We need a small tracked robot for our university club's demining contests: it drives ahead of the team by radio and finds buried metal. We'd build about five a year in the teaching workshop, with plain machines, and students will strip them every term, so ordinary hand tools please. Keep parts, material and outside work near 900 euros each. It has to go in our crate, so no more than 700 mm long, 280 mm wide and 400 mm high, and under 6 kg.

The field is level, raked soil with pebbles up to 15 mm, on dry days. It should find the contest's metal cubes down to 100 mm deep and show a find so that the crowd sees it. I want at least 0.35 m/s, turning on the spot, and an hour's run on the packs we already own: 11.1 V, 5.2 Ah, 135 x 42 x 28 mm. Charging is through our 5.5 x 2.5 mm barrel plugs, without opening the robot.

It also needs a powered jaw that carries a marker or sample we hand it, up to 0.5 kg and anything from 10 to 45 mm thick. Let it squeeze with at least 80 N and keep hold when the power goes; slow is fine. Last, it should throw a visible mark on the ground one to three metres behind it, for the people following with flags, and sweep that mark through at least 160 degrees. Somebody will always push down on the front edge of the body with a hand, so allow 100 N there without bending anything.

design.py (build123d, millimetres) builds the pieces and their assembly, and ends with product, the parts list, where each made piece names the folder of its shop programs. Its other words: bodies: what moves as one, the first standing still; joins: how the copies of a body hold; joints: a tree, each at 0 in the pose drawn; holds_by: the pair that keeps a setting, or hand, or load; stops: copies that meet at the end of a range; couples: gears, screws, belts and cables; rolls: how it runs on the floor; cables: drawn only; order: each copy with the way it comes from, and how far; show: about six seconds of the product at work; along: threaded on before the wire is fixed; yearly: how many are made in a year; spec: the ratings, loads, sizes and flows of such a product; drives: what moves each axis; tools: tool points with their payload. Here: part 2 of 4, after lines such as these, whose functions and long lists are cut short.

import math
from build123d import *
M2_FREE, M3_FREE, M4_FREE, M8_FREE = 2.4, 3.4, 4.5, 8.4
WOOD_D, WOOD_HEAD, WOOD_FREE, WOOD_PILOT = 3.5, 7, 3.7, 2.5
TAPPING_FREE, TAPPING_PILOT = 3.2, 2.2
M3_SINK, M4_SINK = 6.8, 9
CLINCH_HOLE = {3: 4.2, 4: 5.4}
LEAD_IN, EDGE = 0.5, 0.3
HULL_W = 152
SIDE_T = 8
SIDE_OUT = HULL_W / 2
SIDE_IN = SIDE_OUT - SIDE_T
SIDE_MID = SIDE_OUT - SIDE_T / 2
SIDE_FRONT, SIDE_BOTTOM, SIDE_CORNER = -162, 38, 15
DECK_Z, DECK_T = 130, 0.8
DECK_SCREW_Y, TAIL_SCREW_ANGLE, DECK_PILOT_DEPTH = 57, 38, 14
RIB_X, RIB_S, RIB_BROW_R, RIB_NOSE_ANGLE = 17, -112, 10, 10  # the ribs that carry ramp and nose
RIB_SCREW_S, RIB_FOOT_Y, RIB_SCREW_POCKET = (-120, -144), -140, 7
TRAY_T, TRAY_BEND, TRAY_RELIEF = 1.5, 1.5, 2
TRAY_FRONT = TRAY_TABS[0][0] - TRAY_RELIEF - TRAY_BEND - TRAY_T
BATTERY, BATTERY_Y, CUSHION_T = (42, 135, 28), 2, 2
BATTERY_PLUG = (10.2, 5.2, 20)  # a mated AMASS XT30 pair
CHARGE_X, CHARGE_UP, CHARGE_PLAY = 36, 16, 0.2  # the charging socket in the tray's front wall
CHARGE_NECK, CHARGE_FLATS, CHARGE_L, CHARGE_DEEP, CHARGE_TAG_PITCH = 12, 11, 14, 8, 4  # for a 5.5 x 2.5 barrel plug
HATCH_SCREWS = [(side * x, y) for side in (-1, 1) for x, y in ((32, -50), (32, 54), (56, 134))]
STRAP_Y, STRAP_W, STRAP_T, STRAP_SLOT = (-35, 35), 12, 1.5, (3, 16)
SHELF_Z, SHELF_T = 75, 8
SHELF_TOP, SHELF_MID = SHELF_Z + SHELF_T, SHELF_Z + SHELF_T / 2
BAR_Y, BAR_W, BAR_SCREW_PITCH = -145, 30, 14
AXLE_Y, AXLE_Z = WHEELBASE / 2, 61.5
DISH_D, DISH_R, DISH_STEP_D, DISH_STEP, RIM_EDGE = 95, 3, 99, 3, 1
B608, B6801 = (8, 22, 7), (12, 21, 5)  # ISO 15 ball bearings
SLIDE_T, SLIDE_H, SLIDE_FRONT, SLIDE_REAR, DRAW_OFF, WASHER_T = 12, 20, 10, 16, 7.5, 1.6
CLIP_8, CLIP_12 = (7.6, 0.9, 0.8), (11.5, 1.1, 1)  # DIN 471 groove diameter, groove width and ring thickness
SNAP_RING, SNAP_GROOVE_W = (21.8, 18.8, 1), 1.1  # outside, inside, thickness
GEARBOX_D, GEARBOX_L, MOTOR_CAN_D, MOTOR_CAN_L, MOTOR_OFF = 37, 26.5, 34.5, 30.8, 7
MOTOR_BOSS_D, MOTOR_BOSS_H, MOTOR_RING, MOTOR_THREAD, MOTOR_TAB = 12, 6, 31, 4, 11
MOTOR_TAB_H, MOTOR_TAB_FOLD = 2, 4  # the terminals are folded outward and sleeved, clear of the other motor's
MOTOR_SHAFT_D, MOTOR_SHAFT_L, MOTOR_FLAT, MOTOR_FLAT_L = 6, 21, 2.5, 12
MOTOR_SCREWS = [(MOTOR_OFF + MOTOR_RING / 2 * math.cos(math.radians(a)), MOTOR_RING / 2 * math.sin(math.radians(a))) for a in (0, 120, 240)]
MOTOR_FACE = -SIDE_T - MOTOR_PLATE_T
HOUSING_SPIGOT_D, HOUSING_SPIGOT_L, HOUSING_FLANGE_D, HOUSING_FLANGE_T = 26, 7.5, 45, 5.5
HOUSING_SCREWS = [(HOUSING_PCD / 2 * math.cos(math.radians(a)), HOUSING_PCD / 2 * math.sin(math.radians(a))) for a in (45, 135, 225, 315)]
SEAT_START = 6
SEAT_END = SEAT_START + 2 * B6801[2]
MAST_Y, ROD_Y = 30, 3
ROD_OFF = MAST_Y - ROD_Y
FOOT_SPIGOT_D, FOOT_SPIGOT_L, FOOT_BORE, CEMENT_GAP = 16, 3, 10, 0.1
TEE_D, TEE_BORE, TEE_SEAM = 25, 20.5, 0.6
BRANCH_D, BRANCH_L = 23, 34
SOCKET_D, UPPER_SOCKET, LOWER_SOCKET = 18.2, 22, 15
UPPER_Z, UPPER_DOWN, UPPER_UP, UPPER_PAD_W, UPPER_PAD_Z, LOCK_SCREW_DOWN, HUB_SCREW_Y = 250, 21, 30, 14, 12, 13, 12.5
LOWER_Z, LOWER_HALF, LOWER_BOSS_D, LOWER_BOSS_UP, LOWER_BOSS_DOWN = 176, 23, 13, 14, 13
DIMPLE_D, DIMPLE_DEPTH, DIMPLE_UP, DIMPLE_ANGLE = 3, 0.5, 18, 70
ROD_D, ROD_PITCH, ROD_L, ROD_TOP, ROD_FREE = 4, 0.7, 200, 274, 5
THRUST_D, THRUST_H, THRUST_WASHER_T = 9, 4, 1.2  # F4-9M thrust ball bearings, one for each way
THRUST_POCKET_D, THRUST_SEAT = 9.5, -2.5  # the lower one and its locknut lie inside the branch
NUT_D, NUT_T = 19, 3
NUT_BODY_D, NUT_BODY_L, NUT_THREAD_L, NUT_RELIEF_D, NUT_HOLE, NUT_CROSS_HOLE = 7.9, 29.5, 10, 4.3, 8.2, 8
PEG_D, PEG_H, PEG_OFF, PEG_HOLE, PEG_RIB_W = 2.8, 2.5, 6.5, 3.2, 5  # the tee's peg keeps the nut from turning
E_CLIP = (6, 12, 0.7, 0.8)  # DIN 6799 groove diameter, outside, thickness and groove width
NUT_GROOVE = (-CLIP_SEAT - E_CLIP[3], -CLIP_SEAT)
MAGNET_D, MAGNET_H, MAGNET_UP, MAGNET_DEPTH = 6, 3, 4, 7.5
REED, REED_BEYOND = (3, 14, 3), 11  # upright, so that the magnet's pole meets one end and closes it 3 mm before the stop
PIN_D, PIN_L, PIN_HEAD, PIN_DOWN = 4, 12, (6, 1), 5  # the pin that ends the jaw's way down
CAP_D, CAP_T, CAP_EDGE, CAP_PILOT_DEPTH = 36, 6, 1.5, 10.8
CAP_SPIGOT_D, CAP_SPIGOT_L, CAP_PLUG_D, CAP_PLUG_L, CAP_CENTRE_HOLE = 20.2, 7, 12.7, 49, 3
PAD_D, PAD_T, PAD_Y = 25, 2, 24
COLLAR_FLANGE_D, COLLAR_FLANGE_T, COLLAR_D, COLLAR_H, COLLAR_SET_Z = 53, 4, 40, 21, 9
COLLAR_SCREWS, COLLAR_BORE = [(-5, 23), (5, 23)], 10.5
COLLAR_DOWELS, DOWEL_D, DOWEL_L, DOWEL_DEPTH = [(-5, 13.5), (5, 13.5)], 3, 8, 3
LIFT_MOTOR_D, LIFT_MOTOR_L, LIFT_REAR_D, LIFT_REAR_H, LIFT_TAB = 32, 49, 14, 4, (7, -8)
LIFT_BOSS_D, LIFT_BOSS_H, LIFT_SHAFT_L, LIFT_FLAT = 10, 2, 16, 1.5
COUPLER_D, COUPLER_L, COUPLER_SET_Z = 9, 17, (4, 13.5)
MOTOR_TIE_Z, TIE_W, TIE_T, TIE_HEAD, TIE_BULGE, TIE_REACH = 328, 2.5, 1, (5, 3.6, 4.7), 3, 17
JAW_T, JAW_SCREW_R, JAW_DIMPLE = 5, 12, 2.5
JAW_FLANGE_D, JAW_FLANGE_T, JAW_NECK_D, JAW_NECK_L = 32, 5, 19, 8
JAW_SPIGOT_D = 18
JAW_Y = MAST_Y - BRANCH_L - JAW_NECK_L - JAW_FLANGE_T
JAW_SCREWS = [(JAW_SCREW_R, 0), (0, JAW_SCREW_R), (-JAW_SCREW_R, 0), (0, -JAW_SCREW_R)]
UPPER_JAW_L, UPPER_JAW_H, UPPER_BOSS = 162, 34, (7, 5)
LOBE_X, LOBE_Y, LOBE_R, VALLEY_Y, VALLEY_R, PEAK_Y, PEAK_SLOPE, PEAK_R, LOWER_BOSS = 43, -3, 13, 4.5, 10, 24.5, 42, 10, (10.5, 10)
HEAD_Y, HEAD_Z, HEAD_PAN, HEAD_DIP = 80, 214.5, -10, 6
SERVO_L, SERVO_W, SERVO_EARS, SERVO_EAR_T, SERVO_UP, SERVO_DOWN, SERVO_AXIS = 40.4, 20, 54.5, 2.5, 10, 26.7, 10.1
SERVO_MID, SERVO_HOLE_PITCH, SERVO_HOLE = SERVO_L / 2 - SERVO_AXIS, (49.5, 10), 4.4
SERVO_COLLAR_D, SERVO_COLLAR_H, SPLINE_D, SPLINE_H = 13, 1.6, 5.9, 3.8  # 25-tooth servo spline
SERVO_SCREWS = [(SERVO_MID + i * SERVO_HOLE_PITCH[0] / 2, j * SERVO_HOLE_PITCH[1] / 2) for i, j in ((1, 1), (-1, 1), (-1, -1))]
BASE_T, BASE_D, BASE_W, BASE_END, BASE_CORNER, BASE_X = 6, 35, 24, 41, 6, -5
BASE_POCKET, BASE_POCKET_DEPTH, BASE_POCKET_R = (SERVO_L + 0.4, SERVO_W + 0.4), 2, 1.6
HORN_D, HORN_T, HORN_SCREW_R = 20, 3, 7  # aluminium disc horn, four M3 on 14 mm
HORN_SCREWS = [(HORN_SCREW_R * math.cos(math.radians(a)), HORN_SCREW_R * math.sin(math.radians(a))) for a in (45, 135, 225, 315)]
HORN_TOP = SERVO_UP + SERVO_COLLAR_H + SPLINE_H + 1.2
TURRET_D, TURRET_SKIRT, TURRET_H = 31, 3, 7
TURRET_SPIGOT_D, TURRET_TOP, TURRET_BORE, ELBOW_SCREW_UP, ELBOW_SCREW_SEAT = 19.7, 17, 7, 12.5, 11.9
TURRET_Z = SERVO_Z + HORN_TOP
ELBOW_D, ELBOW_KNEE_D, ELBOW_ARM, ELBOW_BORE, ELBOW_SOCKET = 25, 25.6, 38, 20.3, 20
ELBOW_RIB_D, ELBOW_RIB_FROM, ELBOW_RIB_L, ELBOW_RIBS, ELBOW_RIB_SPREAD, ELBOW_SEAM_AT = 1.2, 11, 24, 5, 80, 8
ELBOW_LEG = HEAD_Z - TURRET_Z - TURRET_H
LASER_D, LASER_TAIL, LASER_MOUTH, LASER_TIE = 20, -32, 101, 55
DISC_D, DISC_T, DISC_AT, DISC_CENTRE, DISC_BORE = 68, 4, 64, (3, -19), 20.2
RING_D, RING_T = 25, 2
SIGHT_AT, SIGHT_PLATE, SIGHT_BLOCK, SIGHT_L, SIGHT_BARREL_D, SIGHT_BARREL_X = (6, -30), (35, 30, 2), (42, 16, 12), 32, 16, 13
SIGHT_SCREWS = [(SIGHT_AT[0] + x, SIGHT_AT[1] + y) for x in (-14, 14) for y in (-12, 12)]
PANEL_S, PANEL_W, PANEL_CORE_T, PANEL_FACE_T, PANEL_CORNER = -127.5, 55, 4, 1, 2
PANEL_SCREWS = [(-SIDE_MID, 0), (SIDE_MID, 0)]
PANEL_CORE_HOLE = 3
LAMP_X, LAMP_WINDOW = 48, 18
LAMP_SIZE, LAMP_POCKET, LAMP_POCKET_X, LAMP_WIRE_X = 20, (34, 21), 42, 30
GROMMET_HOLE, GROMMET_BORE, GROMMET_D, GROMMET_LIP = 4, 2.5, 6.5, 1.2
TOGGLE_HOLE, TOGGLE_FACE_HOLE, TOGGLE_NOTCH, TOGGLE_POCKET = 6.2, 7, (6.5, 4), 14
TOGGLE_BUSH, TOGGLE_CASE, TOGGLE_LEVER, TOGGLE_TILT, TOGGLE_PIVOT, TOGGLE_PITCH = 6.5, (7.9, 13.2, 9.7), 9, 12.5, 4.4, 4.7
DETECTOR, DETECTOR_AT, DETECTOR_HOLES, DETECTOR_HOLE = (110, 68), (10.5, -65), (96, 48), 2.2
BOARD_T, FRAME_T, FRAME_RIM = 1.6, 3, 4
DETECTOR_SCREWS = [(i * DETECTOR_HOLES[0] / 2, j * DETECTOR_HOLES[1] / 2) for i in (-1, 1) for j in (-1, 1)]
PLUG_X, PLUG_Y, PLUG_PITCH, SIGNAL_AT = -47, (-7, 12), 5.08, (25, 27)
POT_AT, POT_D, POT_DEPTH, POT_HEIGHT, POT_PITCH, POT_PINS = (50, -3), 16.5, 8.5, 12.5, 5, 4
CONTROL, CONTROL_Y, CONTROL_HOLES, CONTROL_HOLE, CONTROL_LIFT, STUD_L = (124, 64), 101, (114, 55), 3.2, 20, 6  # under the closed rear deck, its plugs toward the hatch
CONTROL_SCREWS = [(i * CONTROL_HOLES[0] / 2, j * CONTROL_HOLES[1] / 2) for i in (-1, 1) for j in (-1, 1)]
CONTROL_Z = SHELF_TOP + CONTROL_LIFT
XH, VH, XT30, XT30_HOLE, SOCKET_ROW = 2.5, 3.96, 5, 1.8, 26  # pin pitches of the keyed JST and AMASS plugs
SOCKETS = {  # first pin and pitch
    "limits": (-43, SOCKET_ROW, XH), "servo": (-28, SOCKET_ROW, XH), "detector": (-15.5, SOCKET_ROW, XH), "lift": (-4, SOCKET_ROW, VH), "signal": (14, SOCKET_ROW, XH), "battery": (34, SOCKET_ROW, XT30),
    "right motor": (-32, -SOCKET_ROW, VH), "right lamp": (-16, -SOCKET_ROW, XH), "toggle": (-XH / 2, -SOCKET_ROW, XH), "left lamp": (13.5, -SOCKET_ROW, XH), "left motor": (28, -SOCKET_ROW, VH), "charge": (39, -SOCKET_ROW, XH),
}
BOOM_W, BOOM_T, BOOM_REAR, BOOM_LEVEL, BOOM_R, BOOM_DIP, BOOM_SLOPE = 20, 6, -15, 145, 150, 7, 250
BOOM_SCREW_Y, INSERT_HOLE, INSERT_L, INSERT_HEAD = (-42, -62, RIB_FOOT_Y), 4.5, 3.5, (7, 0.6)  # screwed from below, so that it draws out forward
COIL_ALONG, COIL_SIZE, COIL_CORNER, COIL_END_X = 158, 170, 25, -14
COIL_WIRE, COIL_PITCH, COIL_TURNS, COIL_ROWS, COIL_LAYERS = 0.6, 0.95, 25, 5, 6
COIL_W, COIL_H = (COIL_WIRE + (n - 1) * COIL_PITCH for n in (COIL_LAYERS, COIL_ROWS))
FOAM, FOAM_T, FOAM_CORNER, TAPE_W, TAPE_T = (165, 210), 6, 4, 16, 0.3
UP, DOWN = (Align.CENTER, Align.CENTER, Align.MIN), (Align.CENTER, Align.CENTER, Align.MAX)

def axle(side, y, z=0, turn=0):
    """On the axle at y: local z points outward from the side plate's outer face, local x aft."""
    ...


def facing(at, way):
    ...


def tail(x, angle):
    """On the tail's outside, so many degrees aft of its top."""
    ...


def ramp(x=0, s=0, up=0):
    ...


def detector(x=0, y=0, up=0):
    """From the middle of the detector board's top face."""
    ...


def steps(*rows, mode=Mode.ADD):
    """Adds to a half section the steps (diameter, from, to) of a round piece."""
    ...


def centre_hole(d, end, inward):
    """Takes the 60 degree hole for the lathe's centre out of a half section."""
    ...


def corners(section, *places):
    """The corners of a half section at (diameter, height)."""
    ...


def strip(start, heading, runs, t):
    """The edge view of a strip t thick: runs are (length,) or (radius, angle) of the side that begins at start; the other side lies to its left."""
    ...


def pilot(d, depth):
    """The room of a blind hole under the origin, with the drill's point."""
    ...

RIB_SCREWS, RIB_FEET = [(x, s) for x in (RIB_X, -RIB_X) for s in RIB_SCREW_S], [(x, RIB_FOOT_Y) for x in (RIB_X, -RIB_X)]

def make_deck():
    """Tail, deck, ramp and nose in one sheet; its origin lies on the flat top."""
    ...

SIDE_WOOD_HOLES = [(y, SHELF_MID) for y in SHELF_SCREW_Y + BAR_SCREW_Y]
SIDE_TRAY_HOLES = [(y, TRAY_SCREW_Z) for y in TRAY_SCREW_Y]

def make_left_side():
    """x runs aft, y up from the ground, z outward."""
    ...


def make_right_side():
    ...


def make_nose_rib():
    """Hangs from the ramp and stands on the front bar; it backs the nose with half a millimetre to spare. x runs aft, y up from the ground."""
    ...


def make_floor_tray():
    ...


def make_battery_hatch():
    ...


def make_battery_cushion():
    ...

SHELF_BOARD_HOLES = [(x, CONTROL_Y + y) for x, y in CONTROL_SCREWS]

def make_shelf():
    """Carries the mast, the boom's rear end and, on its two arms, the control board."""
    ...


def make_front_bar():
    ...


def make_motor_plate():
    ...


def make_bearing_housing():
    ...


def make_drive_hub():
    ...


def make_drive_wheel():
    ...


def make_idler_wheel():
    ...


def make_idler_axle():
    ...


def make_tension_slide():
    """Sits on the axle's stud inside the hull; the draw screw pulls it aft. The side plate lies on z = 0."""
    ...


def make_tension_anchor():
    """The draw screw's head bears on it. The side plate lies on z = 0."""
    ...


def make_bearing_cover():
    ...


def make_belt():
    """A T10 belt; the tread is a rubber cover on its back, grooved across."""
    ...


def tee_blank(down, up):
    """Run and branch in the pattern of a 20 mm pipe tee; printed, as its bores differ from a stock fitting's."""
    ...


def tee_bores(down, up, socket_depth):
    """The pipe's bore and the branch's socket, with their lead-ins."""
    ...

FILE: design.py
def make_lower_tee():
    blank, bores, floor = tee_blank(LOWER_HALF, LOWER_HALF), tee_bores(LOWER_HALF, LOWER_HALF, LOWER_SOCKET), LOWER_SOCKET - BRANCH_L
    with BuildPart() as tee:
        add(blank)
        with BuildSketch():  # seam
            Circle((TEE_D + TEE_SEAM) / 2)
            Rectangle(BRANCH_D + TEE_SEAM, BRANCH_L, align=(Align.CENTER, Align.MAX))
        extrude(amount=TEE_SEAM, both=True)
        with BuildSketch(Plane.XY.offset(-LOWER_BOSS_DOWN)):  # boss of the nut
            with Locations((0, -ROD_OFF)):
                Circle(LOWER_BOSS_D / 2)
        extrude(amount=LOWER_BOSS_DOWN + LOWER_BOSS_UP)
        with BuildSketch():  # the peg's rib
            Rectangle(PEG_RIB_W, ROD_OFF, align=(Align.CENTER, Align.MAX))
        extrude(amount=LOWER_BOSS_UP)
        with Locations((0, PEG_OFF - ROD_OFF, LOWER_BOSS_UP)):
            Cylinder(PEG_D / 2, PEG_H, align=UP)
        add(bores, mode=Mode.SUBTRACT)
        with Locations((0, -ROD_OFF, LOWER_BOSS_UP)):
            CounterSinkHole(NUT_HOLE / 2, NUT_HOLE / 2 + EDGE, counter_sink_angle=90)
        with Locations(facing((0, floor, MAGNET_UP), (0, -1, 0))):
            Hole(MAGNET_D / 2 + CEMENT_GAP, MAGNET_DEPTH)
        with Locations(facing((0, floor, -PIN_DOWN), (0, -1, 0))):  # the hub keeps the stop pin's head in its seat
            Hole(PIN_D / 2 + CEMENT_GAP, PIN_L)
            Hole(PIN_HEAD[0] / 2 + 2 * CEMENT_GAP, PIN_HEAD[1])
        with Locations(Rot(0, 0, DIMPLE_ANGLE) * facing((TEE_D / 2, 0, DIMPLE_UP), (1, 0, 0))):
            Cylinder(DIMPLE_D / 2, 2 * DIMPLE_DEPTH, mode=Mode.SUBTRACT)
    return tee.part


def make_lift_nut():
    with BuildPart() as nut:
        with BuildSketch(Plane.XZ) as half:
            steps((NUT_D, 0, NUT_T), (NUT_BODY_D, NUT_GROOVE[1], 0), (E_CLIP[0], *NUT_GROOVE), (NUT_BODY_D, -NUT_BODY_L, NUT_GROOVE[0]))
            steps((ROD_D, -NUT_BODY_L, NUT_T), (NUT_RELIEF_D, -NUT_BODY_L, NUT_T - NUT_THREAD_L), mode=Mode.SUBTRACT)  # M4, relieved below
            chamfer(corners(half, (NUT_D, NUT_T), (NUT_BODY_D, -NUT_BODY_L)), LEAD_IN)
        revolve(axis=Axis.Z)
        with Locations((0, PEG_OFF, NUT_T)):
            Hole(PEG_HOLE / 2, NUT_T)
    return nut.part


UPPER_HUB_L, LOWER_HUB_L = (JAW_FLANGE_T + JAW_NECK_L + socket_depth - 0.5 for socket_depth in (UPPER_SOCKET, LOWER_SOCKET))


def jaw_hub(length, boss_d, boss_l, cross_hole):
    """z counts forward from the jaw plate's back; the lift's rod crosses the spigot."""
    neck, tip = -JAW_FLANGE_T - JAW_NECK_L, JAW_T + boss_l
    with BuildPart(mode=Mode.PRIVATE) as hub:
        with BuildSketch(Plane.XZ) as half:
            steps((JAW_SPIGOT_D, -length, neck), (JAW_NECK_D, neck, -JAW_FLANGE_T), (JAW_FLANGE_D, -JAW_FLANGE_T, 0), (boss_d - CEMENT_GAP, 0, tip))
            fillet(corners(half, (boss_d, tip)), round(boss_d / 3))
            chamfer(corners(half, (JAW_SPIGOT_D, -length)), LEAD_IN)
        revolve(axis=Axis.Z)
        with Locations(*JAW_SCREWS):
            Hole(WOOD_PILOT / 2, 2 * JAW_FLANGE_T)
        with Locations(facing((0, 0, JAW_Y - ROD_Y), (0, 1, 0))):
            Hole(cross_hole / 2)
    return hub.part


def make_upper_hub():
    """A screw through the tee clocks it; the lower thrust bearing is seated in it."""
    blank = jaw_hub(UPPER_HUB_L, *UPPER_BOSS, ROD_FREE)
    with BuildPart() as hub:
        add(blank)
        with Locations(facing((0, THRUST_SEAT, JAW_Y - ROD_Y), (0, 1, 0))):
            Cylinder(THRUST_POCKET_D / 2, JAW_SPIGOT_D / 2, align=DOWN, mode=Mode.SUBTRACT)
        with Locations(facing((0, 0, JAW_Y - HUB_SCREW_Y), (0, 1, 0))):
            Hole(WOOD_PILOT / 2)
    return hub.part


def make_lower_hub():
    """The lift nut pins it in its tee."""
    return jaw_hub(LOWER_HUB_L, *LOWER_BOSS, NUT_CROSS_HOLE)


def jaw_plate(outline, boss_d, dimples):
    with BuildPart() as plate:
        extrude(outline, amount=JAW_T)
        Hole(boss_d / 2)
        with Locations(*[(x, y, JAW_T) for x, y in JAW_SCREWS]):
            CounterSinkHole(WOOD_FREE / 2, WOOD_HEAD / 2, counter_sink_angle=90)
        with Locations(*[(x, y, JAW_T) for x, y in dimples]):
            Cone(0, JAW_DIMPLE / 2, JAW_DIMPLE / 2, align=(Align.CENTER, Align.CENTER, Align.MAX), mode=Mode.SUBTRACT)
    return plate.part


UPPER_DIMPLES = [(side * (UPPER_JAW_L - UPPER_JAW_H) / 2, 0) for side in (-1, 1)]
LOWER_DIMPLES = [(side * LOBE_X, LOBE_Y) for side in (-1, 1)]


def make_upper_jaw():
    with BuildSketch() as outline:
        SlotOverall(UPPER_JAW_L, UPPER_JAW_H)
    return jaw_plate(outline.sketch, UPPER_BOSS[0], UPPER_DIMPLES)


def make_lower_jaw():
    foot = (PEAK_Y - VALLEY_Y) / math.tan(math.radians(PEAK_SLOPE))
    with BuildSketch() as outline:
        with Locations(*LOWER_DIMPLES):
            Circle(LOBE_R)
        with Locations((0, LOBE_Y - LOBE_R)):
            Rectangle(2 * LOBE_X, VALLEY_Y - LOBE_Y + LOBE_R, align=(Align.CENTER, Align.MIN))
        Polygon((-foot, VALLEY_Y), (foot, VALLEY_Y), (0, PEAK_Y), align=None)
        fillet(outline.vertices().sort_by(Axis.Y)[-1], PEAK_R)
        fillet(outline.vertices().filter_by_position(Axis.Y, VALLEY_Y - 0.1, VALLEY_Y + 0.1), VALLEY_R)
    return jaw_plate(outline.sketch, LOWER_BOSS[0], LOWER_DIMPLES)


CAP_SCREWS, CAP_DOWELS = ([(x, y - ROD_OFF) for x, y in places] for places in (COLLAR_SCREWS, COLLAR_DOWELS))


def make_mast_cap():
    """Carries the motor; its plug reaches down the liner to the screw that pins tee, pipe and liner together."""
    collar_pilot, dowel_hole = pilot(TAPPING_PILOT, CAP_PILOT_DEPTH), pilot(DOWEL_D, DOWEL_DEPTH)
    with BuildPart() as cap:
        with BuildSketch(Plane.XZ) as half:
            steps((CAP_PLUG_D, -CAP_PLUG_L, 0), (CAP_SPIGOT_D, -CAP_SPIGOT_L, 0), (CAP_D, 0, CAP_T))
            fillet(corners(half, (CAP_D, CAP_T)), CAP_EDGE)
            chamfer(corners(half, (CAP_SPIGOT_D, -CAP_SPIGOT_L), (CAP_PLUG_D, -CAP_PLUG_L)), LEAD_IN)
            centre_hole(CAP_CENTRE_HOLE, -CAP_PLUG_L, 1)
        revolve(axis=Axis.Z)
        with Locations(*[(x, y, CAP_T) for x, y in CAP_SCREWS]):
            add(collar_pilot, mode=Mode.SUBTRACT)
        with Locations(*[(x, y, CAP_T) for x, y in CAP_DOWELS]):
            add(dowel_hole, mode=Mode.SUBTRACT)
        with Locations(facing((0, 0, -UPPER_UP - LOCK_SCREW_DOWN), (0, 1, 0))):
            Hole(3 / 2)  # M3
    return cap.part


def make_motor_pad():
    with BuildPart() as pad:
        with BuildSketch():
            Circle(PAD_D / 2)
            with Locations(*[(x, y + ROD_Y - PAD_Y) for x, y in COLLAR_SCREWS + COLLAR_DOWELS]):
                Circle(TAPPING_FREE / 2, mode=Mode.SUBTRACT)
        extrude(amount=PAD_T)
    return pad.part


def make_motor_collar():
    bore = LIFT_MOTOR_D + CEMENT_GAP
    with BuildPart() as collar:
        with BuildSketch(Plane.XZ) as half:
            steps((COLLAR_FLANGE_D, 0, COLLAR_FLANGE_T), (COLLAR_D, COLLAR_FLANGE_T, COLLAR_H))
            steps((COLLAR_BORE, 0, COLLAR_FLANGE_T), (bore, COLLAR_FLANGE_T, COLLAR_H), mode=Mode.SUBTRACT)
            chamfer(corners(half, (bore, COLLAR_H), (COLLAR_D, COLLAR_H), (COLLAR_FLANGE_D, COLLAR_FLANGE_T)), EDGE)
        revolve(axis=Axis.Z)
        with BuildSketch():
            with Locations(*COLLAR_SCREWS):
                Circle(TAPPING_FREE / 2)
            with Locations(*COLLAR_DOWELS):
                Circle(DOWEL_D / 2)
        extrude(amount=COLLAR_FLANGE_T, mode=Mode.SUBTRACT)
        with Locations(facing((0, 0, COLLAR_SET_Z), (1, 0, 0))):
            Hole(4 / 2)  # M4, both sides
    return collar.part


def make_coupler():
    with BuildPart() as coupler:
        with BuildSketch(Plane.XZ) as half:
            steps((COUPLER_D, 0, COUPLER_L))
            steps((ROD_D, 0, COUPLER_L), mode=Mode.SUBTRACT)  # M4 below, reamed above
            chamfer(corners(half, (COUPLER_D, 0), (COUPLER_D, COUPLER_L), (ROD_D, 0), (ROD_D, COUPLER_L)), EDGE)
        revolve(axis=Axis.Z)
        with BuildSketch(Plane.XZ):
            with Locations(*[(0, z) for z in COUPLER_SET_Z]):
                Circle(3 / 2)  # M3
        extrude(amount=COUPLER_D, mode=Mode.SUBTRACT)
    return coupler.part


# ================================================================ laser head
def make_servo_base():
    """The servo stands in its pocket, and the three long screws stand in its threads as posts."""
    with BuildPart() as base:
        with BuildSketch():
            with Locations((BASE_X, 0)):
                Circle(BASE_D / 2)
            RectangleRounded(BASE_END, BASE_W, BASE_CORNER, align=(Align.MIN, Align.CENTER))
            with Locations(*SERVO_SCREWS):
                Circle(4 / 2, mode=Mode.SUBTRACT)  # M4
        extrude(amount=BASE_T)
        with BuildSketch(Plane.XY.offset(BASE_T)):
            with Locations((SERVO_MID, 0)):
                RectangleRounded(*BASE_POCKET, BASE_POCKET_R)
        extrude(amount=-BASE_POCKET_DEPTH, mode=Mode.SUBTRACT)
    return base.part


def make_turret_foot():
    """Its skirt centres on the servo's round horn, its spigot takes the elbow."""
    with BuildPart() as foot:
        with BuildSketch(Plane.XZ) as half:
            steps((TURRET_D, -TURRET_SKIRT, TURRET_H), (TURRET_SPIGOT_D, TURRET_H, TURRET_TOP))
            steps((HORN_D + CEMENT_GAP, -TURRET_SKIRT, 0), (TURRET_BORE, 0, TURRET_TOP), mode=Mode.SUBTRACT)
            fillet(corners(half, (TURRET_D, TURRET_H), (TURRET_D, -TURRET_SKIRT)), RIM_EDGE)
            chamfer(corners(half, (HORN_D, -TURRET_SKIRT), (TURRET_SPIGOT_D, TURRET_TOP)), EDGE)
        revolve(axis=Axis.Z)
        with Locations(*HORN_SCREWS):
            Hole(M3_FREE / 2, TURRET_TOP + 1)
        with Locations(facing((0, -TURRET_SPIGOT_D / 2, ELBOW_SCREW_UP), (0, -1, 0))):
            Hole(3 / 2, TURRET_SPIGOT_D / 2)  # M3
    return foot.part


def make_elbow():
    """In the pattern of a 20 mm pipe elbow, opened at the knee for the laser; printed."""
    arm = Plane.XZ.rotated((-HEAD_DIP, 0, 0))
    with BuildPart() as elbow:
        Sphere(ELBOW_KNEE_D / 2, rotation=(0, 90, 0))
        with BuildSketch():
            Circle(ELBOW_D / 2 - 0.1)
        extrude(amount=-ELBOW_LEG)
        with BuildSketch(arm):
            Circle(ELBOW_D / 2)
        extrude(amount=-ELBOW_ARM)
        with BuildSketch(arm.offset(-ELBOW_SEAM_AT)):  # seam
            Circle((ELBOW_D + TEE_SEAM) / 2)
        extrude(amount=-2 * TEE_SEAM)
        with BuildSketch(arm.offset(-ELBOW_RIB_FROM)):  # ribs
            with PolarLocations(ELBOW_D / 2 - 0.1, ELBOW_RIBS, 90 - ELBOW_RIB_SPREAD / 2, ELBOW_RIB_SPREAD, endpoint=True):
                Circle(ELBOW_RIB_D / 2)
        extrude(amount=-ELBOW_RIB_L)
        with BuildSketch(arm):
            Circle(ELBOW_BORE / 2)
        extrude(amount=2 * ELBOW_ARM, both=True, mode=Mode.SUBTRACT)
        with BuildSketch():
            Circle(ELBOW_SOCKET / 2)
        extrude(amount=-ELBOW_LEG, mode=Mode.SUBTRACT)
        with Locations(facing((0, -ELBOW_SCREW_SEAT, TURRET_Z + ELBOW_SCREW_UP - HEAD_Z), (0, -1, 0))):
            CounterSinkHole(M3_FREE / 2, M3_SINK / 2, ELBOW_SOCKET / 2, 90)
    return elbow.part


def make_head_disc():
    with BuildPart() as disc:
        with BuildSketch():
            with Locations(DISC_CENTRE):
                Circle(DISC_D / 2)
            Circle(DISC_BORE / 2, mode=Mode.SUBTRACT)
            with Locations(*SIGHT_SCREWS):
                Circle(M3_FREE / 2, mode=Mode.SUBTRACT)
        extrude(amount=DISC_T)
    return disc.part


def make_disc_ring():
    with BuildPart() as ring:
        with BuildSketch():
            Circle(RING_D / 2)
            Circle(DISC_BORE / 2, mode=Mode.SUBTRACT)
        extrude(amount=RING_T)
    return ring.part


# ================================================================ lamp panel and boards
def make_panel_core():
    """Its pockets make room for the lamps, their wires, the toggle's nut and the ribs' screws."""
    with BuildPart() as core:
        with BuildSketch():
            RectangleRounded(HULL_W, PANEL_W, PANEL_CORNER)
            with GridLocations(2 * LAMP_POCKET_X, 0, 2, 1):
                RectangleRounded(*LAMP_POCKET, 1, mode=Mode.SUBTRACT)
            Circle(TOGGLE_POCKET / 2, mode=Mode.SUBTRACT)
            with Locations(*[(x, s - PANEL_S) for x, s in RIB_SCREWS]):
                Circle(RIB_SCREW_POCKET / 2, mode=Mode.SUBTRACT)
            with Locations(*PANEL_SCREWS):
                Circle(PANEL_CORE_HOLE / 2, mode=Mode.SUBTRACT)
        extrude(amount=PANEL_CORE_T)
    return core.part


def make_panel_face():
    """Closes the core's pockets."""
    with BuildPart() as face:
        with BuildSketch():
            RectangleRounded(HULL_W, PANEL_W, PANEL_CORNER)
            with GridLocations(2 * LAMP_X, 0, 2, 1):
                RectangleRounded(LAMP_WINDOW, LAMP_WINDOW, 1, mode=Mode.SUBTRACT)
            Circle(TOGGLE_FACE_HOLE / 2, mode=Mode.SUBTRACT)
            Rectangle(*TOGGLE_NOTCH, align=(Align.MIN, Align.CENTER), mode=Mode.SUBTRACT)
            with Locations(*PANEL_SCREWS):
                Circle(M2_FREE / 2, mode=Mode.SUBTRACT)
        extrude(amount=PANEL_FACE_T)
    return face.part


def make_board_frame():
    """Keeps the detector's leads off the steel deck."""
    with BuildPart() as frame:
        with BuildSketch():
            RectangleRounded(*DETECTOR, 1)
            RectangleRounded(DETECTOR[0] - 2 * FRAME_RIM, DETECTOR_HOLES[1] - 2 * FRAME_RIM, 2, mode=Mode.SUBTRACT)
            RectangleRounded(DETECTOR_HOLES[0] - 2 * FRAME_RIM, DETECTOR[1] - 2 * FRAME_RIM, 2, mode=Mode.SUBTRACT)
            with Locations(*DETECTOR_SCREWS):
                Circle(M2_FREE / 2, mode=Mode.SUBTRACT)
        extrude(amount=FRAME_T)
    return frame.part


def bare_board(size, *drilled):
    """drilled: (diameter, places) for each size of hole."""
    with BuildPart() as board:
        with BuildSketch():
            Rectangle(*size)
            for d, places in drilled:
                with Locations(*places):
                    Circle(d / 2, mode=Mode.SUBTRACT)
        extrude(amount=BOARD_T)
    return board.part


def make_detector_board():
    return bare_board(DETECTOR, (DETECTOR_HOLE, DETECTOR_SCREWS))


def make_control_board():
    first, row, pitch = SOCKETS["battery"]
    return bare_board(CONTROL, (CONTROL_HOLE, CONTROL_SCREWS), (XT30_HOLE, [(first, row), (first + pitch, row)]))


# ================================================================ boom and search coil
def make_boom():
    """Its origin lies under its rear end."""
    edge_view = strip((0, BOOM_T), 180, [(BOOM_LEVEL,), (BOOM_R + BOOM_T / 2, BOOM_DIP), (BOOM_SLOPE,)], BOOM_T)
    with BuildPart() as boom:
        with BuildSketch(Plane.YZ):
            add(edge_view)
        extrude(amount=BOOM_W / 2, both=True)
        with Locations(*[(0, y - BOOM_REAR, BOOM_T) for y in BOOM_SCREW_Y]):
            Hole(INSERT_HOLE / 2, BOOM_T)
    return boom.part


COIL_SIDE = COIL_SIZE - 2 * COIL_CORNER
COIL_START = Vector(COIL_END_X, (COIL_SIZE - COIL_W + COIL_WIRE) / 2, TAPE_T + COIL_WIRE / 2)
COIL_LAST_RUN = COIL_SIDE / 2 + COIL_END_X


def coil_corners():
    """(straight run, radius, rise) of each corner. The wire steps over by a row once a turn, and by a layer before it would meet itself."""
    rows, a_layer = [], 4 * COIL_ROWS - 2
    for k in range(4 * COIL_TURNS):
        layer, corner = divmod(k, a_layer)
        run = COIL_SIDE - COIL_LAST_RUN * (k == 0) + COIL_PITCH * (corner == a_layer - 1)
        rows.append((run, COIL_START.Y - COIL_SIDE / 2 + layer * COIL_PITCH, (-1) ** layer * COIL_PITCH * (corner % 4 == 2)))
    return rows


def make_search_coil():
    with BuildPart() as winding:
        with BuildLine():
            here, along = COIL_START, Vector(1, 0)
            for run, r, rise in coil_corners():
                start, turned = Line(here, here + along * run) @ 1, along.rotate(Axis.Z, -90)
                helix = [start + (turned - turned.rotate(Axis.Z, -angle)) * r + Vector(0, 0, rise * angle / 90) for angle in range(0, 91, 15)]
                if rise:
                    Spline(*helix, tangents=(along, turned))
                else:
                    TangentArc(start, helix[-1], tangent=along)
                here, along = helix[-1], turned
            Line(here, here + along * COIL_LAST_RUN)
        with BuildSketch(Plane(COIL_START, z_dir=(1, 0, 0))):
            Circle(COIL_WIRE / 2)
        sweep()
    return winding.part


def make_foam_pad():
    with BuildPart() as pad:
        with BuildSketch():
            RectangleRounded(*FOAM, FOAM_CORNER)
        extrude(amount=FOAM_T)
    return pad.part


# ================================================================ bought units
def make_drive_motor():
    """37 mm spur gearmotor; its face lies on z = 0 and its body aft of the shaft."""
    end = -GEARBOX_L - MOTOR_CAN_L
    with BuildPart() as motor:
        with Locations((MOTOR_OFF, 0)):
            Cylinder(GEARBOX_D / 2, GEARBOX_L, align=DOWN)
            Cylinder(MOTOR_CAN_D / 2, -end, align=DOWN)
            with PolarLocations(MOTOR_RING / 2, 6):
                Hole(3 / 2, MOTOR_THREAD)
        fillet(motor.edges().group_by(Axis.Z)[0], 2)
        Cylinder(MOTOR_BOSS_D / 2, MOTOR_BOSS_H, align=UP)
        Hole(MOTOR_SHAFT_D / 2 + 0.03, MOTOR_BOSS_H)
        with Locations((MOTOR_OFF, 0, end)):
            Cylinder(5, 2.5, align=DOWN)  # rear bearing
            with GridLocations(2 * MOTOR_TAB, 0, 2, 1):
                Box(0.5, 3, MOTOR_TAB_H, align=DOWN)  # terminals
        with Locations((MOTOR_OFF, 0, end - MOTOR_TAB_H)):
            with GridLocations(2 * MOTOR_TAB + MOTOR_TAB_FOLD, 0, 2, 1):
                Box(MOTOR_TAB_FOLD, 3, 0.5, align=UP)  # their folded ends
    return motor.part


def d_shaft(d, start, end, flat, flat_l):
    with BuildPart() as shaft:
        with BuildSketch(Plane.XY.offset(start)):
            Circle(d / 2)
        extrude(amount=end - start)
        chamfer(shaft.edges().group_by(Axis.Z)[-1], EDGE)
        with Locations((-flat, 0, end)):
            Box(d, d, flat_l, align=(Align.MAX, Align.CENTER, Align.MAX), mode=Mode.SUBTRACT)
    return shaft.part


def make_drive_motor_shaft():
    return d_shaft(MOTOR_SHAFT_D, 0.1 - MOTOR_BOSS_H, MOTOR_SHAFT_L, MOTOR_FLAT, MOTOR_FLAT_L)

def make_lift_motor():
    """32 mm gearmotor; its face lies on z = 0 and its can above."""
    r = LIFT_MOTOR_D / 2
    with BuildPart() as motor:
        with BuildSketch(Plane.XZ) as half:
            steps((LIFT_BOSS_D, -LIFT_BOSS_H, 0), (LIFT_MOTOR_D, 0, LIFT_MOTOR_L), (LIFT_REAR_D, LIFT_MOTOR_L, LIFT_MOTOR_L + LIFT_REAR_H))
            steps((ROD_D + 0.06, -LIFT_BOSS_H, 5), (LIFT_REAR_D / 2, LIFT_MOTOR_L + LIFT_REAR_H - 1, LIFT_MOTOR_L + LIFT_REAR_H), mode=Mode.SUBTRACT)
            steps((2.5, LIFT_MOTOR_L, LIFT_MOTOR_L + LIFT_REAR_H + 1))
            with Locations((r, LIFT_MOTOR_L - 2)):
                Rectangle(0.8, 0.4, mode=Mode.SUBTRACT)  # seam of the end cap
            fillet(corners(half, (LIFT_REAR_D, LIFT_MOTOR_L + LIFT_REAR_H), (LIFT_MOTOR_D, LIFT_MOTOR_L)), 1)
        revolve(axis=Axis.Z)
        with Locations((0, 0, LIFT_MOTOR_L - 8)):
            with PolarLocations(r, 2, 225):
                Box(6, 13, 3, mode=Mode.SUBTRACT)  # brush vents
        with Locations((0, 0, COLLAR_H + 2)):
            with PolarLocations(r, 2, 212, 56):
                Box(2, 3, 9, mode=Mode.SUBTRACT)  # magnet stops
        with Locations((0, 0, LIFT_MOTOR_L)):
            with PolarLocations(r - 4.5, 4):
                Hole(1.5, 2)  # cap vents
            with PolarLocations(r, 4, 45):
                Box(3, 4, 2.4, mode=Mode.SUBTRACT)  # where the can is staked over the cap
            with Locations(*[(side * LIFT_TAB[0], LIFT_TAB[1]) for side in (-1, 1)]):
                Box(3, 0.5, 4, align=UP)  # terminals
    return motor.part


def make_lift_motor_shaft():
    return d_shaft(ROD_D, -4.9, LIFT_SHAFT_L, LIFT_FLAT, 10)


def make_servo_case():
    """The ears' underside lies on z = 0."""
    with BuildPart() as case:
        with BuildSketch(Plane.XY.offset(-SERVO_DOWN)):
            with Locations((SERVO_MID, 0)):
                RectangleRounded(SERVO_L, SERVO_W, 1)
        extrude(amount=SERVO_DOWN + SERVO_UP)
        with BuildSketch(Plane.XY.offset(-4), Plane.XY.offset(6 - SERVO_DOWN)):  # seams between lid, middle and floor
            with Locations((SERVO_MID, 0)):
                Rectangle(SERVO_L + 1, SERVO_W + 1)
                RectangleRounded(SERVO_L - 0.5, SERVO_W - 0.5, 1, mode=Mode.SUBTRACT)
        extrude(amount=0.25, mode=Mode.SUBTRACT)
        with BuildSketch():
            with Locations((SERVO_MID, 0)):
                RectangleRounded(SERVO_EARS, SERVO_W, 1.6)
                with GridLocations(*SERVO_HOLE_PITCH, 2, 2):
                    Circle(SERVO_HOLE / 2, mode=Mode.SUBTRACT)
        extrude(amount=SERVO_EAR_T)
        with BuildSketch(Plane.XY.offset(SERVO_UP)):
            Circle(SERVO_COLLAR_D / 2)
            with Locations((8, 0)):
                Circle(5)
        extrude(amount=SERVO_COLLAR_H)
        with Locations((0, 0, SERVO_UP + SERVO_COLLAR_H)):
            Hole(SPLINE_D / 2 + 0.1, 2)
    return case.part


def make_servo_output():
    """Spline, round horn and horn screw."""
    with BuildPart() as output:
        with BuildSketch(Plane.XZ):
            steps((SPLINE_D, SERVO_UP - 0.4, HORN_TOP), (SPLINE_D + 2.4, SERVO_UP + SERVO_COLLAR_H + 0.5, HORN_TOP), (HORN_D, HORN_TOP - HORN_T, HORN_TOP), (5.4, HORN_TOP, HORN_TOP + 1.5))
        revolve(axis=Axis.Z)
        with Locations(*HORN_SCREWS):
            Hole(3 / 2, HORN_TOP + 1)  # M3
    return output.part


def make_laser_pointer():
    """The beam leaves toward -z."""
    mouth, tail_end = -LASER_MOUTH, -LASER_TAIL
    with BuildPart() as pointer:
        with BuildSketch(Plane.XZ) as half:
            steps((LASER_D, mouth, tail_end))
            steps((12, mouth, mouth + 2), (4, mouth, mouth + 6), (13, tail_end - 1, tail_end), mode=Mode.SUBTRACT)
            chamfer(corners(half, (LASER_D, mouth), (LASER_D, tail_end)), 1)
            with Locations(*[(LASER_D / 2, z) for z in (mouth + 10, *(mouth + 26 + 1.5 * k for k in range(5)), tail_end - 12)]):
                Rectangle(0.8, 0.6, mode=Mode.SUBTRACT)  # joints of head and tail cap, and the head's grip
        revolve(axis=Axis.Z)
        with Locations((0, 0, tail_end)):
            with PolarLocations(LASER_D / 2 + 2.2, 6):
                Cylinder(3, 9, align=DOWN, mode=Mode.SUBTRACT)  # grip of the tail cap
    return pointer.part


def make_laser_sight():
    """Its plate lies under z = 0 and its barrels point to -z."""
    with BuildPart() as sight:
        with BuildSketch():
            RectangleRounded(*SIGHT_PLATE[:2], 3)
            with Locations(*[(x - SIGHT_AT[0], y - SIGHT_AT[1]) for x, y in SIGHT_SCREWS]):
                Circle(M3_FREE / 2, mode=Mode.SUBTRACT)
        extrude(amount=-SIGHT_PLATE[2])
        with BuildSketch():
            RectangleRounded(SIGHT_BLOCK[0], SIGHT_BLOCK[1] + 1, 2)
        extrude(amount=-SIGHT_BLOCK[2])
        Cylinder(5.5, SIGHT_L - 5, align=DOWN)  # cell tube
        with GridLocations(2 * SIGHT_BARREL_X, 0, 2, 1):
            Cylinder(SIGHT_BARREL_D / 2 - 0.5, SIGHT_L, align=DOWN)
            with Locations((0, 0, -SIGHT_L)):
                Cylinder(SIGHT_BARREL_D / 2, 8, align=UP)
                Cylinder(4.5, 2, align=UP, mode=Mode.SUBTRACT)
                with PolarLocations(SIGHT_BARREL_D / 2 + 0.4, 16):
                    Cylinder(0.8, 6, align=UP, mode=Mode.SUBTRACT)  # knurl of the focusing ring
    return sight.part


def loop_outline(r, bulge, reach):
    """A round bundle, drawn out to -y over the wires that lie on it."""
    with BuildSketch(mode=Mode.PRIVATE) as loop:
        Circle(r)
        if reach:
            sine = (r - bulge) / reach
            cosine = math.sqrt(1 - sine**2)
            with Locations((0, -reach)):
                Circle(bulge)
            Polygon((-r * cosine, -r * sine), (-bulge * cosine, -reach - bulge * sine), (bulge * cosine, -reach - bulge * sine), (r * cosine, -r * sine), align=None)
    return loop.sketch


def make_cable_tie(d, bulge=0, reach=0):
    outside, inside = loop_outline(d / 2 + TIE_T, bulge + TIE_T, reach), loop_outline(d / 2, bulge, reach)
    with BuildPart() as tie:
        with Locations((0, -max(d / 2, reach + bulge) - TIE_HEAD[1] / 2)):
            Box(*TIE_HEAD)
        fillet(tie.edges(), 0.8)
        extrude(outside, amount=TIE_W / 2, both=True)
        extrude(inside, amount=TIE_W, both=True, mode=Mode.SUBTRACT)
    return tie.part


def make_band(w, h, t, length):
    """A strap or tape round a bundle w by h, along y."""
    with BuildPart() as band:
        with BuildSketch(Plane.XZ):
            RectangleRounded(w + 2 * t, h + 2 * t, t)
            Rectangle(w, h, mode=Mode.SUBTRACT)
        extrude(amount=length / 2, both=True)
    return band.part


def make_block(size, edge):
    with BuildPart() as block:
        Box(*size, align=UP)
        fillet(block.edges(), edge)
    return block.part


def make_lamp_base():
    with BuildPart() as base:
        with BuildSketch():
            RectangleRounded(LAMP_SIZE, LAMP_SIZE, 2)
        extrude(amount=1)
        with BuildSketch():
            RectangleRounded(16, 16, 2)
        extrude(amount=2.5)
        with Locations((0, 0, 1)):
            Box(10, 10, 2, align=UP, mode=Mode.SUBTRACT)
    return base.part


def make_lamp_emitter():
    with BuildPart() as emitter:
        with BuildSketch(Plane.XY.offset(1)):
            Rectangle(10, 10)
        extrude(amount=1.5)
    return emitter.part


def make_grommet():
    with BuildPart() as grommet:
        with BuildSketch(Plane.XZ) as half:
            steps((GROMMET_D, 0, GROMMET_LIP), (GROMMET_HOLE, -DECK_T, 0), (GROMMET_D, -DECK_T - GROMMET_LIP, -DECK_T))
            steps((GROMMET_BORE, -DECK_T - GROMMET_LIP, GROMMET_LIP), mode=Mode.SUBTRACT)
            fillet(corners(half, *[(d, z) for d in (GROMMET_BORE, GROMMET_D) for z in (GROMMET_LIP, -DECK_T - GROMMET_LIP)]), 0.5)
        revolve(axis=Axis.Z)
    return grommet.part


def make_toggle_body():
    """The case's top lies on z = 0."""
    with BuildPart() as body:
        Box(*TOGGLE_CASE, align=DOWN)
        Cylinder(3, TOGGLE_BUSH, align=UP)
        with Locations((0, 0, TOGGLE_BUSH)):
            Hole(2.2, 4.4)
        with Locations((0, 0, -TOGGLE_CASE[2]), (0, TOGGLE_PITCH, -TOGGLE_CASE[2])):
            Box(2, 0.8, 4.2, align=DOWN)  # terminals
    return body.part


def make_toggle_lever():
    reach = TOGGLE_BUSH - TOGGLE_PIVOT + TOGGLE_LEVER - 1.3
    with BuildPart() as lever:
        Sphere(2.15)
        Cone(1, 1.25, reach, align=UP)
        with Locations((0, 0, reach)):
            Sphere(1.3)
    return lever.part


def make_terminal():
    """Two-pole header with its screw plug; the pins stand under the origin and the wires enter from -x."""
    with BuildPart() as terminal:
        with Locations((2, 0, 0)):
            Box(12, 2 * PLUG_PITCH + 2, 8.5, align=(Align.MAX, Align.CENTER, Align.MIN))
        with Locations((-10, 0, 0)):
            Box(9, 2 * PLUG_PITCH, 15, align=(Align.MAX, Align.CENTER, Align.MIN))
            Box(5, 5, 10, align=(Align.MIN, Align.CENTER, Align.MIN))  # latch
        for y in (-PLUG_PITCH / 2, PLUG_PITCH / 2):
            with Locations((-14, y, 15)):
                Hole(1.8, 2.5)  # screw
            with Locations((-19, y, 4.5)):
                Box(8, 3.4, 4, mode=Mode.SUBTRACT)  # wire entry
    return terminal.part


def make_pot_body():
    """The shaft points to +z and the pins to -y."""
    with BuildPart() as body:
        with BuildSketch(Plane.XZ) as half:
            steps((POT_D, -POT_DEPTH, 0), (7, 0, 7))
            steps((6.1, -1.5, 7), (12.1, -3.1, -1.5), mode=Mode.SUBTRACT)
            fillet(corners(half, (POT_D, -POT_DEPTH)), 0.8)
        revolve(axis=Axis.Z)
        with Locations((0, 0, -POT_PINS)):
            Box(3 * POT_PITCH - 1, POT_HEIGHT - 2, 1.4, align=(Align.CENTER, Align.MAX, Align.CENTER))
            with GridLocations(POT_PITCH, 0, 3, 1):
                Box(2.2, POT_HEIGHT, 1, align=(Align.CENTER, Align.MAX, Align.CENTER))
    return body.part


def make_pot_shaft():
    with BuildPart() as shaft:
        with BuildSketch(Plane.XZ) as half:
            steps((12, -3, -1.6), (6, -1.6, 8), (10, 7.5, 16))  # wiper, shaft and push-on knob
            fillet(corners(half, (10, 16)), 1.5)
        revolve(axis=Axis.Z)
    return shaft.part


def make_charge_socket():
    """Its flange lies on z = 0, and the plug enters from above."""
    with BuildPart() as body:
        with BuildSketch():
            Circle(CHARGE_NECK / 2)
            Rectangle(CHARGE_NECK, CHARGE_FLATS, mode=Mode.INTERSECT)
        extrude(amount=-CHARGE_L)
        Cylinder(13.8 / 2, 2, align=UP)
        chamfer(body.edges().group_by(Axis.Z)[-1], LEAD_IN)
        with Locations((0, 0, 2)):
            Hole(6.3 / 2, CHARGE_DEEP + 2)
    return body.part


def make_charge_contacts():
    """The centre pin and the three solder tags."""
    with BuildPart() as contacts:
        with Locations((0, 0, -CHARGE_DEEP)):
            Cylinder(2.45 / 2, CHARGE_DEEP + 1, align=UP)
        fillet(contacts.edges().group_by(Axis.Z)[-1], 0.7)
        with Locations((0, 0, -CHARGE_L)):
            with GridLocations(0, CHARGE_TAG_PITCH, 1, 3):
                Box(2.2, 0.4, 4.5, align=DOWN)
    return contacts.part


# ================================================================ standard parts
def make_screw(kind, d, length, head_d, head_h):
    """kind: "cap", "pan", "tapping", "sunk", "wood" or "set"."""
    r, sunk, point = d / 2, kind in ("sunk", "wood"), {"wood": 1.2 * d, "tapping": 0.8 * d}.get(kind, 0.12 * d)
    tip = {"wood": 0.05 * d, "tapping": 0.1 * d}.get(kind, r - point)
    top = 0 if sunk else head_h
    head = [(r, -head_h), (head_d / 2, 0)] if sunk else [(r, 0)] if kind == "set" else [(r, 0), (head_d / 2, 0), (head_d / 2, head_h)]
    with BuildPart() as screw:
        with BuildSketch(Plane.XZ) as half:
            Polygon((0, -length), (tip, -length), (r, point - length), *head, (0, top), align=None)
            if kind in ("pan", "tapping", "cap"):
                fillet(corners(half, (head_d, head_h)), (0.1 if kind == "cap" else 0.55) * head_h)
        revolve(axis=Axis.Z)
        with BuildSketch(Plane.XY.offset(top)):
            if kind in ("pan", "tapping", "wood"):
                Rectangle(0.5 * head_d, 0.22 * d)
                Rectangle(0.22 * d, 0.5 * head_d)
            else:
                RegularPolygon({"cap": 0.41, "sunk": 0.32, "set": 0.25}[kind] * d, 6, major_radius=False)
        extrude(amount=-0.4 * d, mode=Mode.SUBTRACT)
    return screw.part


def make_bolt(d, length, flats, head_h):
    with BuildPart() as bolt:
        Cylinder(d / 2, length, align=DOWN)
        chamfer(bolt.edges().group_by(Axis.Z)[0], 0.12 * d)
        with BuildSketch():
            RegularPolygon(flats / 2, 6, major_radius=False)
        extrude(amount=head_h)
    return bolt.part


def make_headed(d, length, head, bore=0):
    """A headed pin or insert; head: diameter and height."""
    with BuildPart() as pin:
        with BuildSketch(Plane.XZ) as half:
            steps((d, -length, 0), (head[0], 0, head[1]))
            chamfer(corners(half, (d, -length)), EDGE)
        revolve(axis=Axis.Z)
        if bore:
            Hole(bore / 2)
    return pin.part


def make_nut(d, flats, h, collar=0):
    with BuildPart() as nut:
        with BuildSketch():
            RegularPolygon(flats / 2, 6, major_radius=False)
        extrude(amount=h)
        if collar:
            Cylinder(0.45 * flats, h + collar, align=UP)
        Hole(d / 2)
    return nut.part


def make_ring(outside, bore, h):
    with BuildPart() as ring:
        with BuildSketch():
            Circle(outside / 2)
            Circle(bore / 2, mode=Mode.SUBTRACT)
        extrude(amount=h)
    return ring.part


def make_clinch_nut(d, outside, h):
    with BuildPart() as nut:
        with BuildSketch(Plane.XZ):
            steps((outside, 0, h), (CLINCH_HOLE[d], -0.9, 0))
            steps((d, -0.9, h), mode=Mode.SUBTRACT)
        revolve(axis=Axis.Z)
    return nut.part


def make_standoff(length):
    with BuildPart() as standoff:
        with BuildSketch():
            RegularPolygon(5.5 / 2, 6, major_radius=False)
        extrude(amount=length)
        Cylinder(3 / 2, STUD_L, align=DOWN)
        with Locations((0, 0, length)):
            Hole(3 / 2, STUD_L + 1)
    return standoff.part


def make_inner_ring(bore, outside, w):
    with BuildPart() as ring:
        with BuildSketch(Plane.XZ) as half:
            steps((bore + 0.32 * (outside - bore), 0, w))
            steps((bore, 0, w), mode=Mode.SUBTRACT)
            fillet(corners(half, (bore, 0), (bore, w)), EDGE)
        revolve(axis=Axis.Z)
    return ring.part


def make_outer_ring(bore, outside, w):
    with BuildPart() as ring:
        with BuildSketch(Plane.XZ) as half:
            steps((outside, 0, w))
            fillet(corners(half, (outside, 0), (outside, w)), EDGE)
            seal = outside - 0.22 * (outside - bore)
            steps((bore + 0.36 * (outside - bore), 0, w), (seal, 0, 0.3), (seal, w - 0.3, w), mode=Mode.SUBTRACT)
        revolve(axis=Axis.Z)
    return ring.part


def make_circlip(groove, t, lug, back, gap):
    inner = groove / 2
    with BuildPart() as clip:
        with BuildSketch():
            with Locations((0, 0.2 * back)):
                Circle(inner + 0.8 * back)
            with Locations((0, -0.6 * inner)):
                Rectangle(gap + 2 * lug, inner + lug, align=(Align.CENTER, Align.MAX))
            Circle(inner + lug, mode=Mode.INTERSECT)
            Circle(inner, mode=Mode.SUBTRACT)
            Rectangle(gap, inner + 2 * lug, align=(Align.CENTER, Align.MAX), mode=Mode.SUBTRACT)
            with PolarLocations(inner + lug / 2, 2, 244, 104):
                Circle(lug / 5, mode=Mode.SUBTRACT)  # for the pliers
        extrude(amount=t)
    return clip.part


def make_open_ring(outside, bore, t, gap):
    with BuildPart() as ring:
        with BuildSketch():
            Circle(outside / 2)
            Circle(bore / 2, mode=Mode.SUBTRACT)
            Rectangle(gap, outside, align=(Align.CENTER, Align.MIN), mode=Mode.SUBTRACT)
        extrude(amount=t)
    return ring.part


def make_thrust_race():
    """The balls in their cage and the shaft's washer; they run on the housing's washer, which lies on z = 0."""
    with BuildPart() as race:
        with BuildSketch(Plane.XZ):
            steps((THRUST_D - 0.6, THRUST_WASHER_T, THRUST_H), (THRUST_D, THRUST_H - THRUST_WASHER_T, THRUST_H))
            steps((ROD_D, 0, THRUST_H), mode=Mode.SUBTRACT)
        revolve(axis=Axis.Z)
    return race.part


def make_round(d, length, align):
    with BuildPart() as stock:
        Cylinder(d / 2, length, align=align)
        chamfer(stock.edges().filter_by(GeomType.CIRCLE), 0.2)
    return stock.part


# ================================================================ assembly; of a pair, the first copy is on the +x side
SIDES = (1, -1)
FLIP = Rot(180, 0, 0)
TOGGLE_AXIS = ramp(0, PANEL_S, TOGGLE_PIVOT - DECK_T) * Rot(-TOGGLE_TILT, 0, 0)
SIDE_PLANE = Plane((0, 0, 0), (0, 1, 0), (1, 0, 0)).location
CHARGE_PLACE = Location((CHARGE_X, TRAY_FRONT, SIDE_BOTTOM + CHARGE_UP), (90, 0, 0))
THRUST_PLACES = [Location((0, ROD_Y, UPPER_Z + UPPER_PAD_Z)), Location((0, ROD_Y, UPPER_Z + THRUST_SEAT)) * FLIP]


def control(x=0, y=0, up=0):
    """From the middle of the control board's component face, which looks down."""
    return Location((0, CONTROL_Y, CONTROL_Z)) * FLIP * Pos(x, y, up)


if __name__ == "__main__":
    wood_20, wood_12 = (make_screw("wood", WOOD_D, length, WOOD_HEAD, 1.75) for length in (20, 12))
    tapping_13, tapping_16, tapping_19 = (make_screw("tapping", 2.9, length, 5.5, 2.4) for length in (13, 16, 19))
    pan_6, pan_8, pan_12, pan_16, pan_25 = (make_screw("pan", 3, length, 5.6, 2.4) for length in (6, 8, 12, 16, 25))
    cap_18, cap_20 = (make_screw("cap", 3, length, 5.5, 3) for length in (18, 20))
    pan_m2, pan_m2_long, pan_m4 = make_screw("pan", 2, 8, 4, 1.6), make_screw("pan", 2, 10, 4, 1.6), make_screw("pan", 4, 40, 8, 3.1)
    sunk_m4, sunk_m4_long, sunk_m3 = make_screw("sunk", 4, 12, 8.96, 2.48), make_screw("sunk", 4, 16, 8.96, 2.48), make_screw("sunk", 3, 8, 6.72, 1.86)
    bolt_m4, plain_nut_m4, dowel, insert = make_bolt(4, 25, 7, 2.8), make_nut(4, 7, 3.2), make_round(DOWEL_D, DOWEL_L, UP), make_headed(INSERT_HOLE + 0.1, INSERT_L, INSERT_HEAD, 3)
    set_m3, set_m3_long, set_m4 = make_screw("set", 3, 4, 3, 0), make_screw("set", 3, 5, 3, 0), make_screw("set", 4, 5, 4, 0)
    nut_m2, nut_m3, nut_m4, locknut = make_nut(2, 4, 1.6), make_nut(3, 5.5, 2.4, 1.6), make_nut(4, 7, 3.2, 1.8), make_nut(8, 13, 6.8, 2.4)
    clinch_m3, clinch_m4, washer_m8 = make_clinch_nut(3, 6.3, 1.5), make_clinch_nut(4, 7.9, 2), make_ring(16, M8_FREE, WASHER_T)
    hub_inner, hub_outer, idler_inner, idler_outer = make_inner_ring(*B6801), make_outer_ring(*B6801), make_inner_ring(*B608), make_outer_ring(*B608)
    hub_clip, axle_clip, snap_ring = make_circlip(CLIP_12[0], CLIP_12[2], 3.3, 1.8, 3.3), make_circlip(CLIP_8[0], CLIP_8[2], 3.2, 1.5, 1.8), make_open_ring(*SNAP_RING, 5)
    motor_plate, housing, hub, drive_wheel = make_motor_plate(), make_bearing_housing(), make_drive_hub(), make_drive_wheel()
    idler_wheel, idler_axle, cover, belt = make_idler_wheel(), make_idler_axle(), make_bearing_cover(), make_belt()
    slide, anchor, thrust_washer, thrust_race = make_tension_slide(), make_tension_anchor(), make_ring(THRUST_D, ROD_D + 0.2, THRUST_WASHER_T), make_thrust_race()
    drive_motor, drive_shaft, reed = make_drive_motor(), make_drive_motor_shaft(), make_block(REED, 0.4)
    rib, standoff, strap = make_nose_rib(), make_standoff(CONTROL_LIFT), make_band(BATTERY[0], BATTERY[2] + CUSHION_T + TRAY_T, STRAP_T, STRAP_W)
    lamp_base, lamp_emitter, grommet, terminal = make_lamp_base(), make_lamp_emitter(), make_grommet(), make_terminal()
    foam_pad, tape = make_foam_pad(), make_band(COIL_W, COIL_H, TAPE_T, TAPE_W)
    pot = detector(*POT_AT, POT_HEIGHT) * SIDE_PLANE

    assembly = Compound(children=[
        Location((0, 0, SIDE_BOTTOM)) * make_floor_tray(),  # Floor tray-1
        Location((SIDE_IN, 0, 0)) * SIDE_PLANE * make_left_side(),  # Left side-1
        Location((-SIDE_IN, 0, 0)) * SIDE_PLANE * make_right_side(),  # Right side-1
        Location((0, 0, SHELF_Z)) * make_shelf(),  # Shelf-1
        Location((0, BAR_Y, SHELF_Z)) * make_front_bar(),  # Front bar-1
        Location((0, 0, DECK_Z)) * make_deck(),  # Deck-1
        *[facing((s * (SIDE_IN - TRAY_T), y, z), (-s, 0, 0)) * clinch_m4 for s in SIDES for y, z in SIDE_TRAY_HOLES],  # Tray nut
        *[facing((s * SIDE_OUT, y, z), (s, 0, 0)) * sunk_m4 for s in SIDES for y, z in SIDE_TRAY_HOLES],  # Tray screw
        *[facing((s * SIDE_OUT, y, z), (s, 0, 0)) * wood_20 for s in SIDES for y, z in SIDE_WOOD_HOLES],  # Side screw
        *[Location((s * SIDE_MID, DECK_SCREW_Y, DECK_Z)) * tapping_13 for s in SIDES],  # Deck screw
        *[tail(s * SIDE_MID, TAIL_SCREW_ANGLE) * tapping_13 for s in SIDES],  # Deck screw
        *[Location((s * RIB_X - SIDE_T / 2, 0, 0)) * SIDE_PLANE * rib for s in SIDES],  # Nose rib
        *[ramp(x, s) * tapping_13 for x, s in RIB_SCREWS],  # Rib screw
        *[Location((x, y, SHELF_Z)) * FLIP * tapping_19 for x, y in RIB_FEET],  # Bar screw
        Location((0, 0, SIDE_BOTTOM - TRAY_T)) * make_battery_hatch(),  # Battery hatch-1
        Location((0, BATTERY_Y, SIDE_BOTTOM)) * make_battery_cushion(),  # Battery cushion-1
        Location((0, BATTERY_Y, SIDE_BOTTOM + CUSHION_T)) * make_block(BATTERY, 2),  # Battery-1
        *[Location((0, BATTERY_Y + y, SIDE_BOTTOM + (BATTERY[2] + CUSHION_T - TRAY_T) / 2)) * strap for y in STRAP_Y],  # Battery strap
        control(SOCKETS["battery"][0] + XT30 / 2, SOCKET_ROW) * make_block(BATTERY_PLUG, 1),  # Battery plug-1
        CHARGE_PLACE * make_charge_socket(),  # Charge socket-1
        CHARGE_PLACE * make_charge_contacts(),  # Charge contacts-1
        CHARGE_PLACE * Pos(0, 0, -TRAY_T) * FLIP * make_nut(CHARGE_NECK, 14, 4.3),  # Charge nut-1
        *[Location((x, y, SIDE_BOTTOM + TRAY_T)) * clinch_m3 for x, y in HATCH_SCREWS],  # Hatch nut
        *[Location((x, y, SIDE_BOTTOM - TRAY_T)) * FLIP * pan_6 for x, y in HATCH_SCREWS],  # Hatch screw
        *[Location((x, y, SHELF_TOP)) * standoff for x, y in SHELF_BOARD_HOLES],  # Board standoff
        control(0, 0, -BOARD_T) * make_control_board(),  # Control board-1
        *[Location((x, y, CONTROL_Z + BOARD_T)) * pan_6 for x, y in SHELF_BOARD_HOLES],  # Board screw

        *[axle(s, -AXLE_Y, MOTOR_FACE) * drive_motor for s in SIDES],  # Drive motor
        *[axle(s, -AXLE_Y, MOTOR_FACE) * drive_shaft for s in SIDES],  # Drive motor shaft
        *[axle(s, -AXLE_Y, MOTOR_FACE) * motor_plate for s in SIDES],  # Motor plate
        *[axle(s, -AXLE_Y, -SIDE_T) * Pos(x, y) * sunk_m3 for s in SIDES for x, y in MOTOR_SCREWS],  # Motor screw
        *[axle(s, -AXLE_Y) * housing for s in SIDES],  # Bearing housing
        *[axle(s, -AXLE_Y, HOUSING_FLANGE_T) * Pos(x, y) * cap_18 for s in SIDES for x, y in HOUSING_SCREWS],  # Housing screw
        *[axle(s, -AXLE_Y, SEAT_START + k * B6801[2]) * hub_outer for s in SIDES for k in range(2)],  # Hub bearing outer
        *[axle(s, -AXLE_Y, SEAT_START + k * B6801[2]) * hub_inner for s in SIDES for k in range(2)],  # Hub bearing inner
        *[axle(s, -AXLE_Y, SEAT_END) * snap_ring for s in SIDES],  # Housing ring
        *[axle(s, -AXLE_Y) * hub for s in SIDES],  # Drive hub
        *[axle(s, -AXLE_Y, SEAT_START - CLIP_12[2]) * hub_clip for s in SIDES],  # Hub circlip
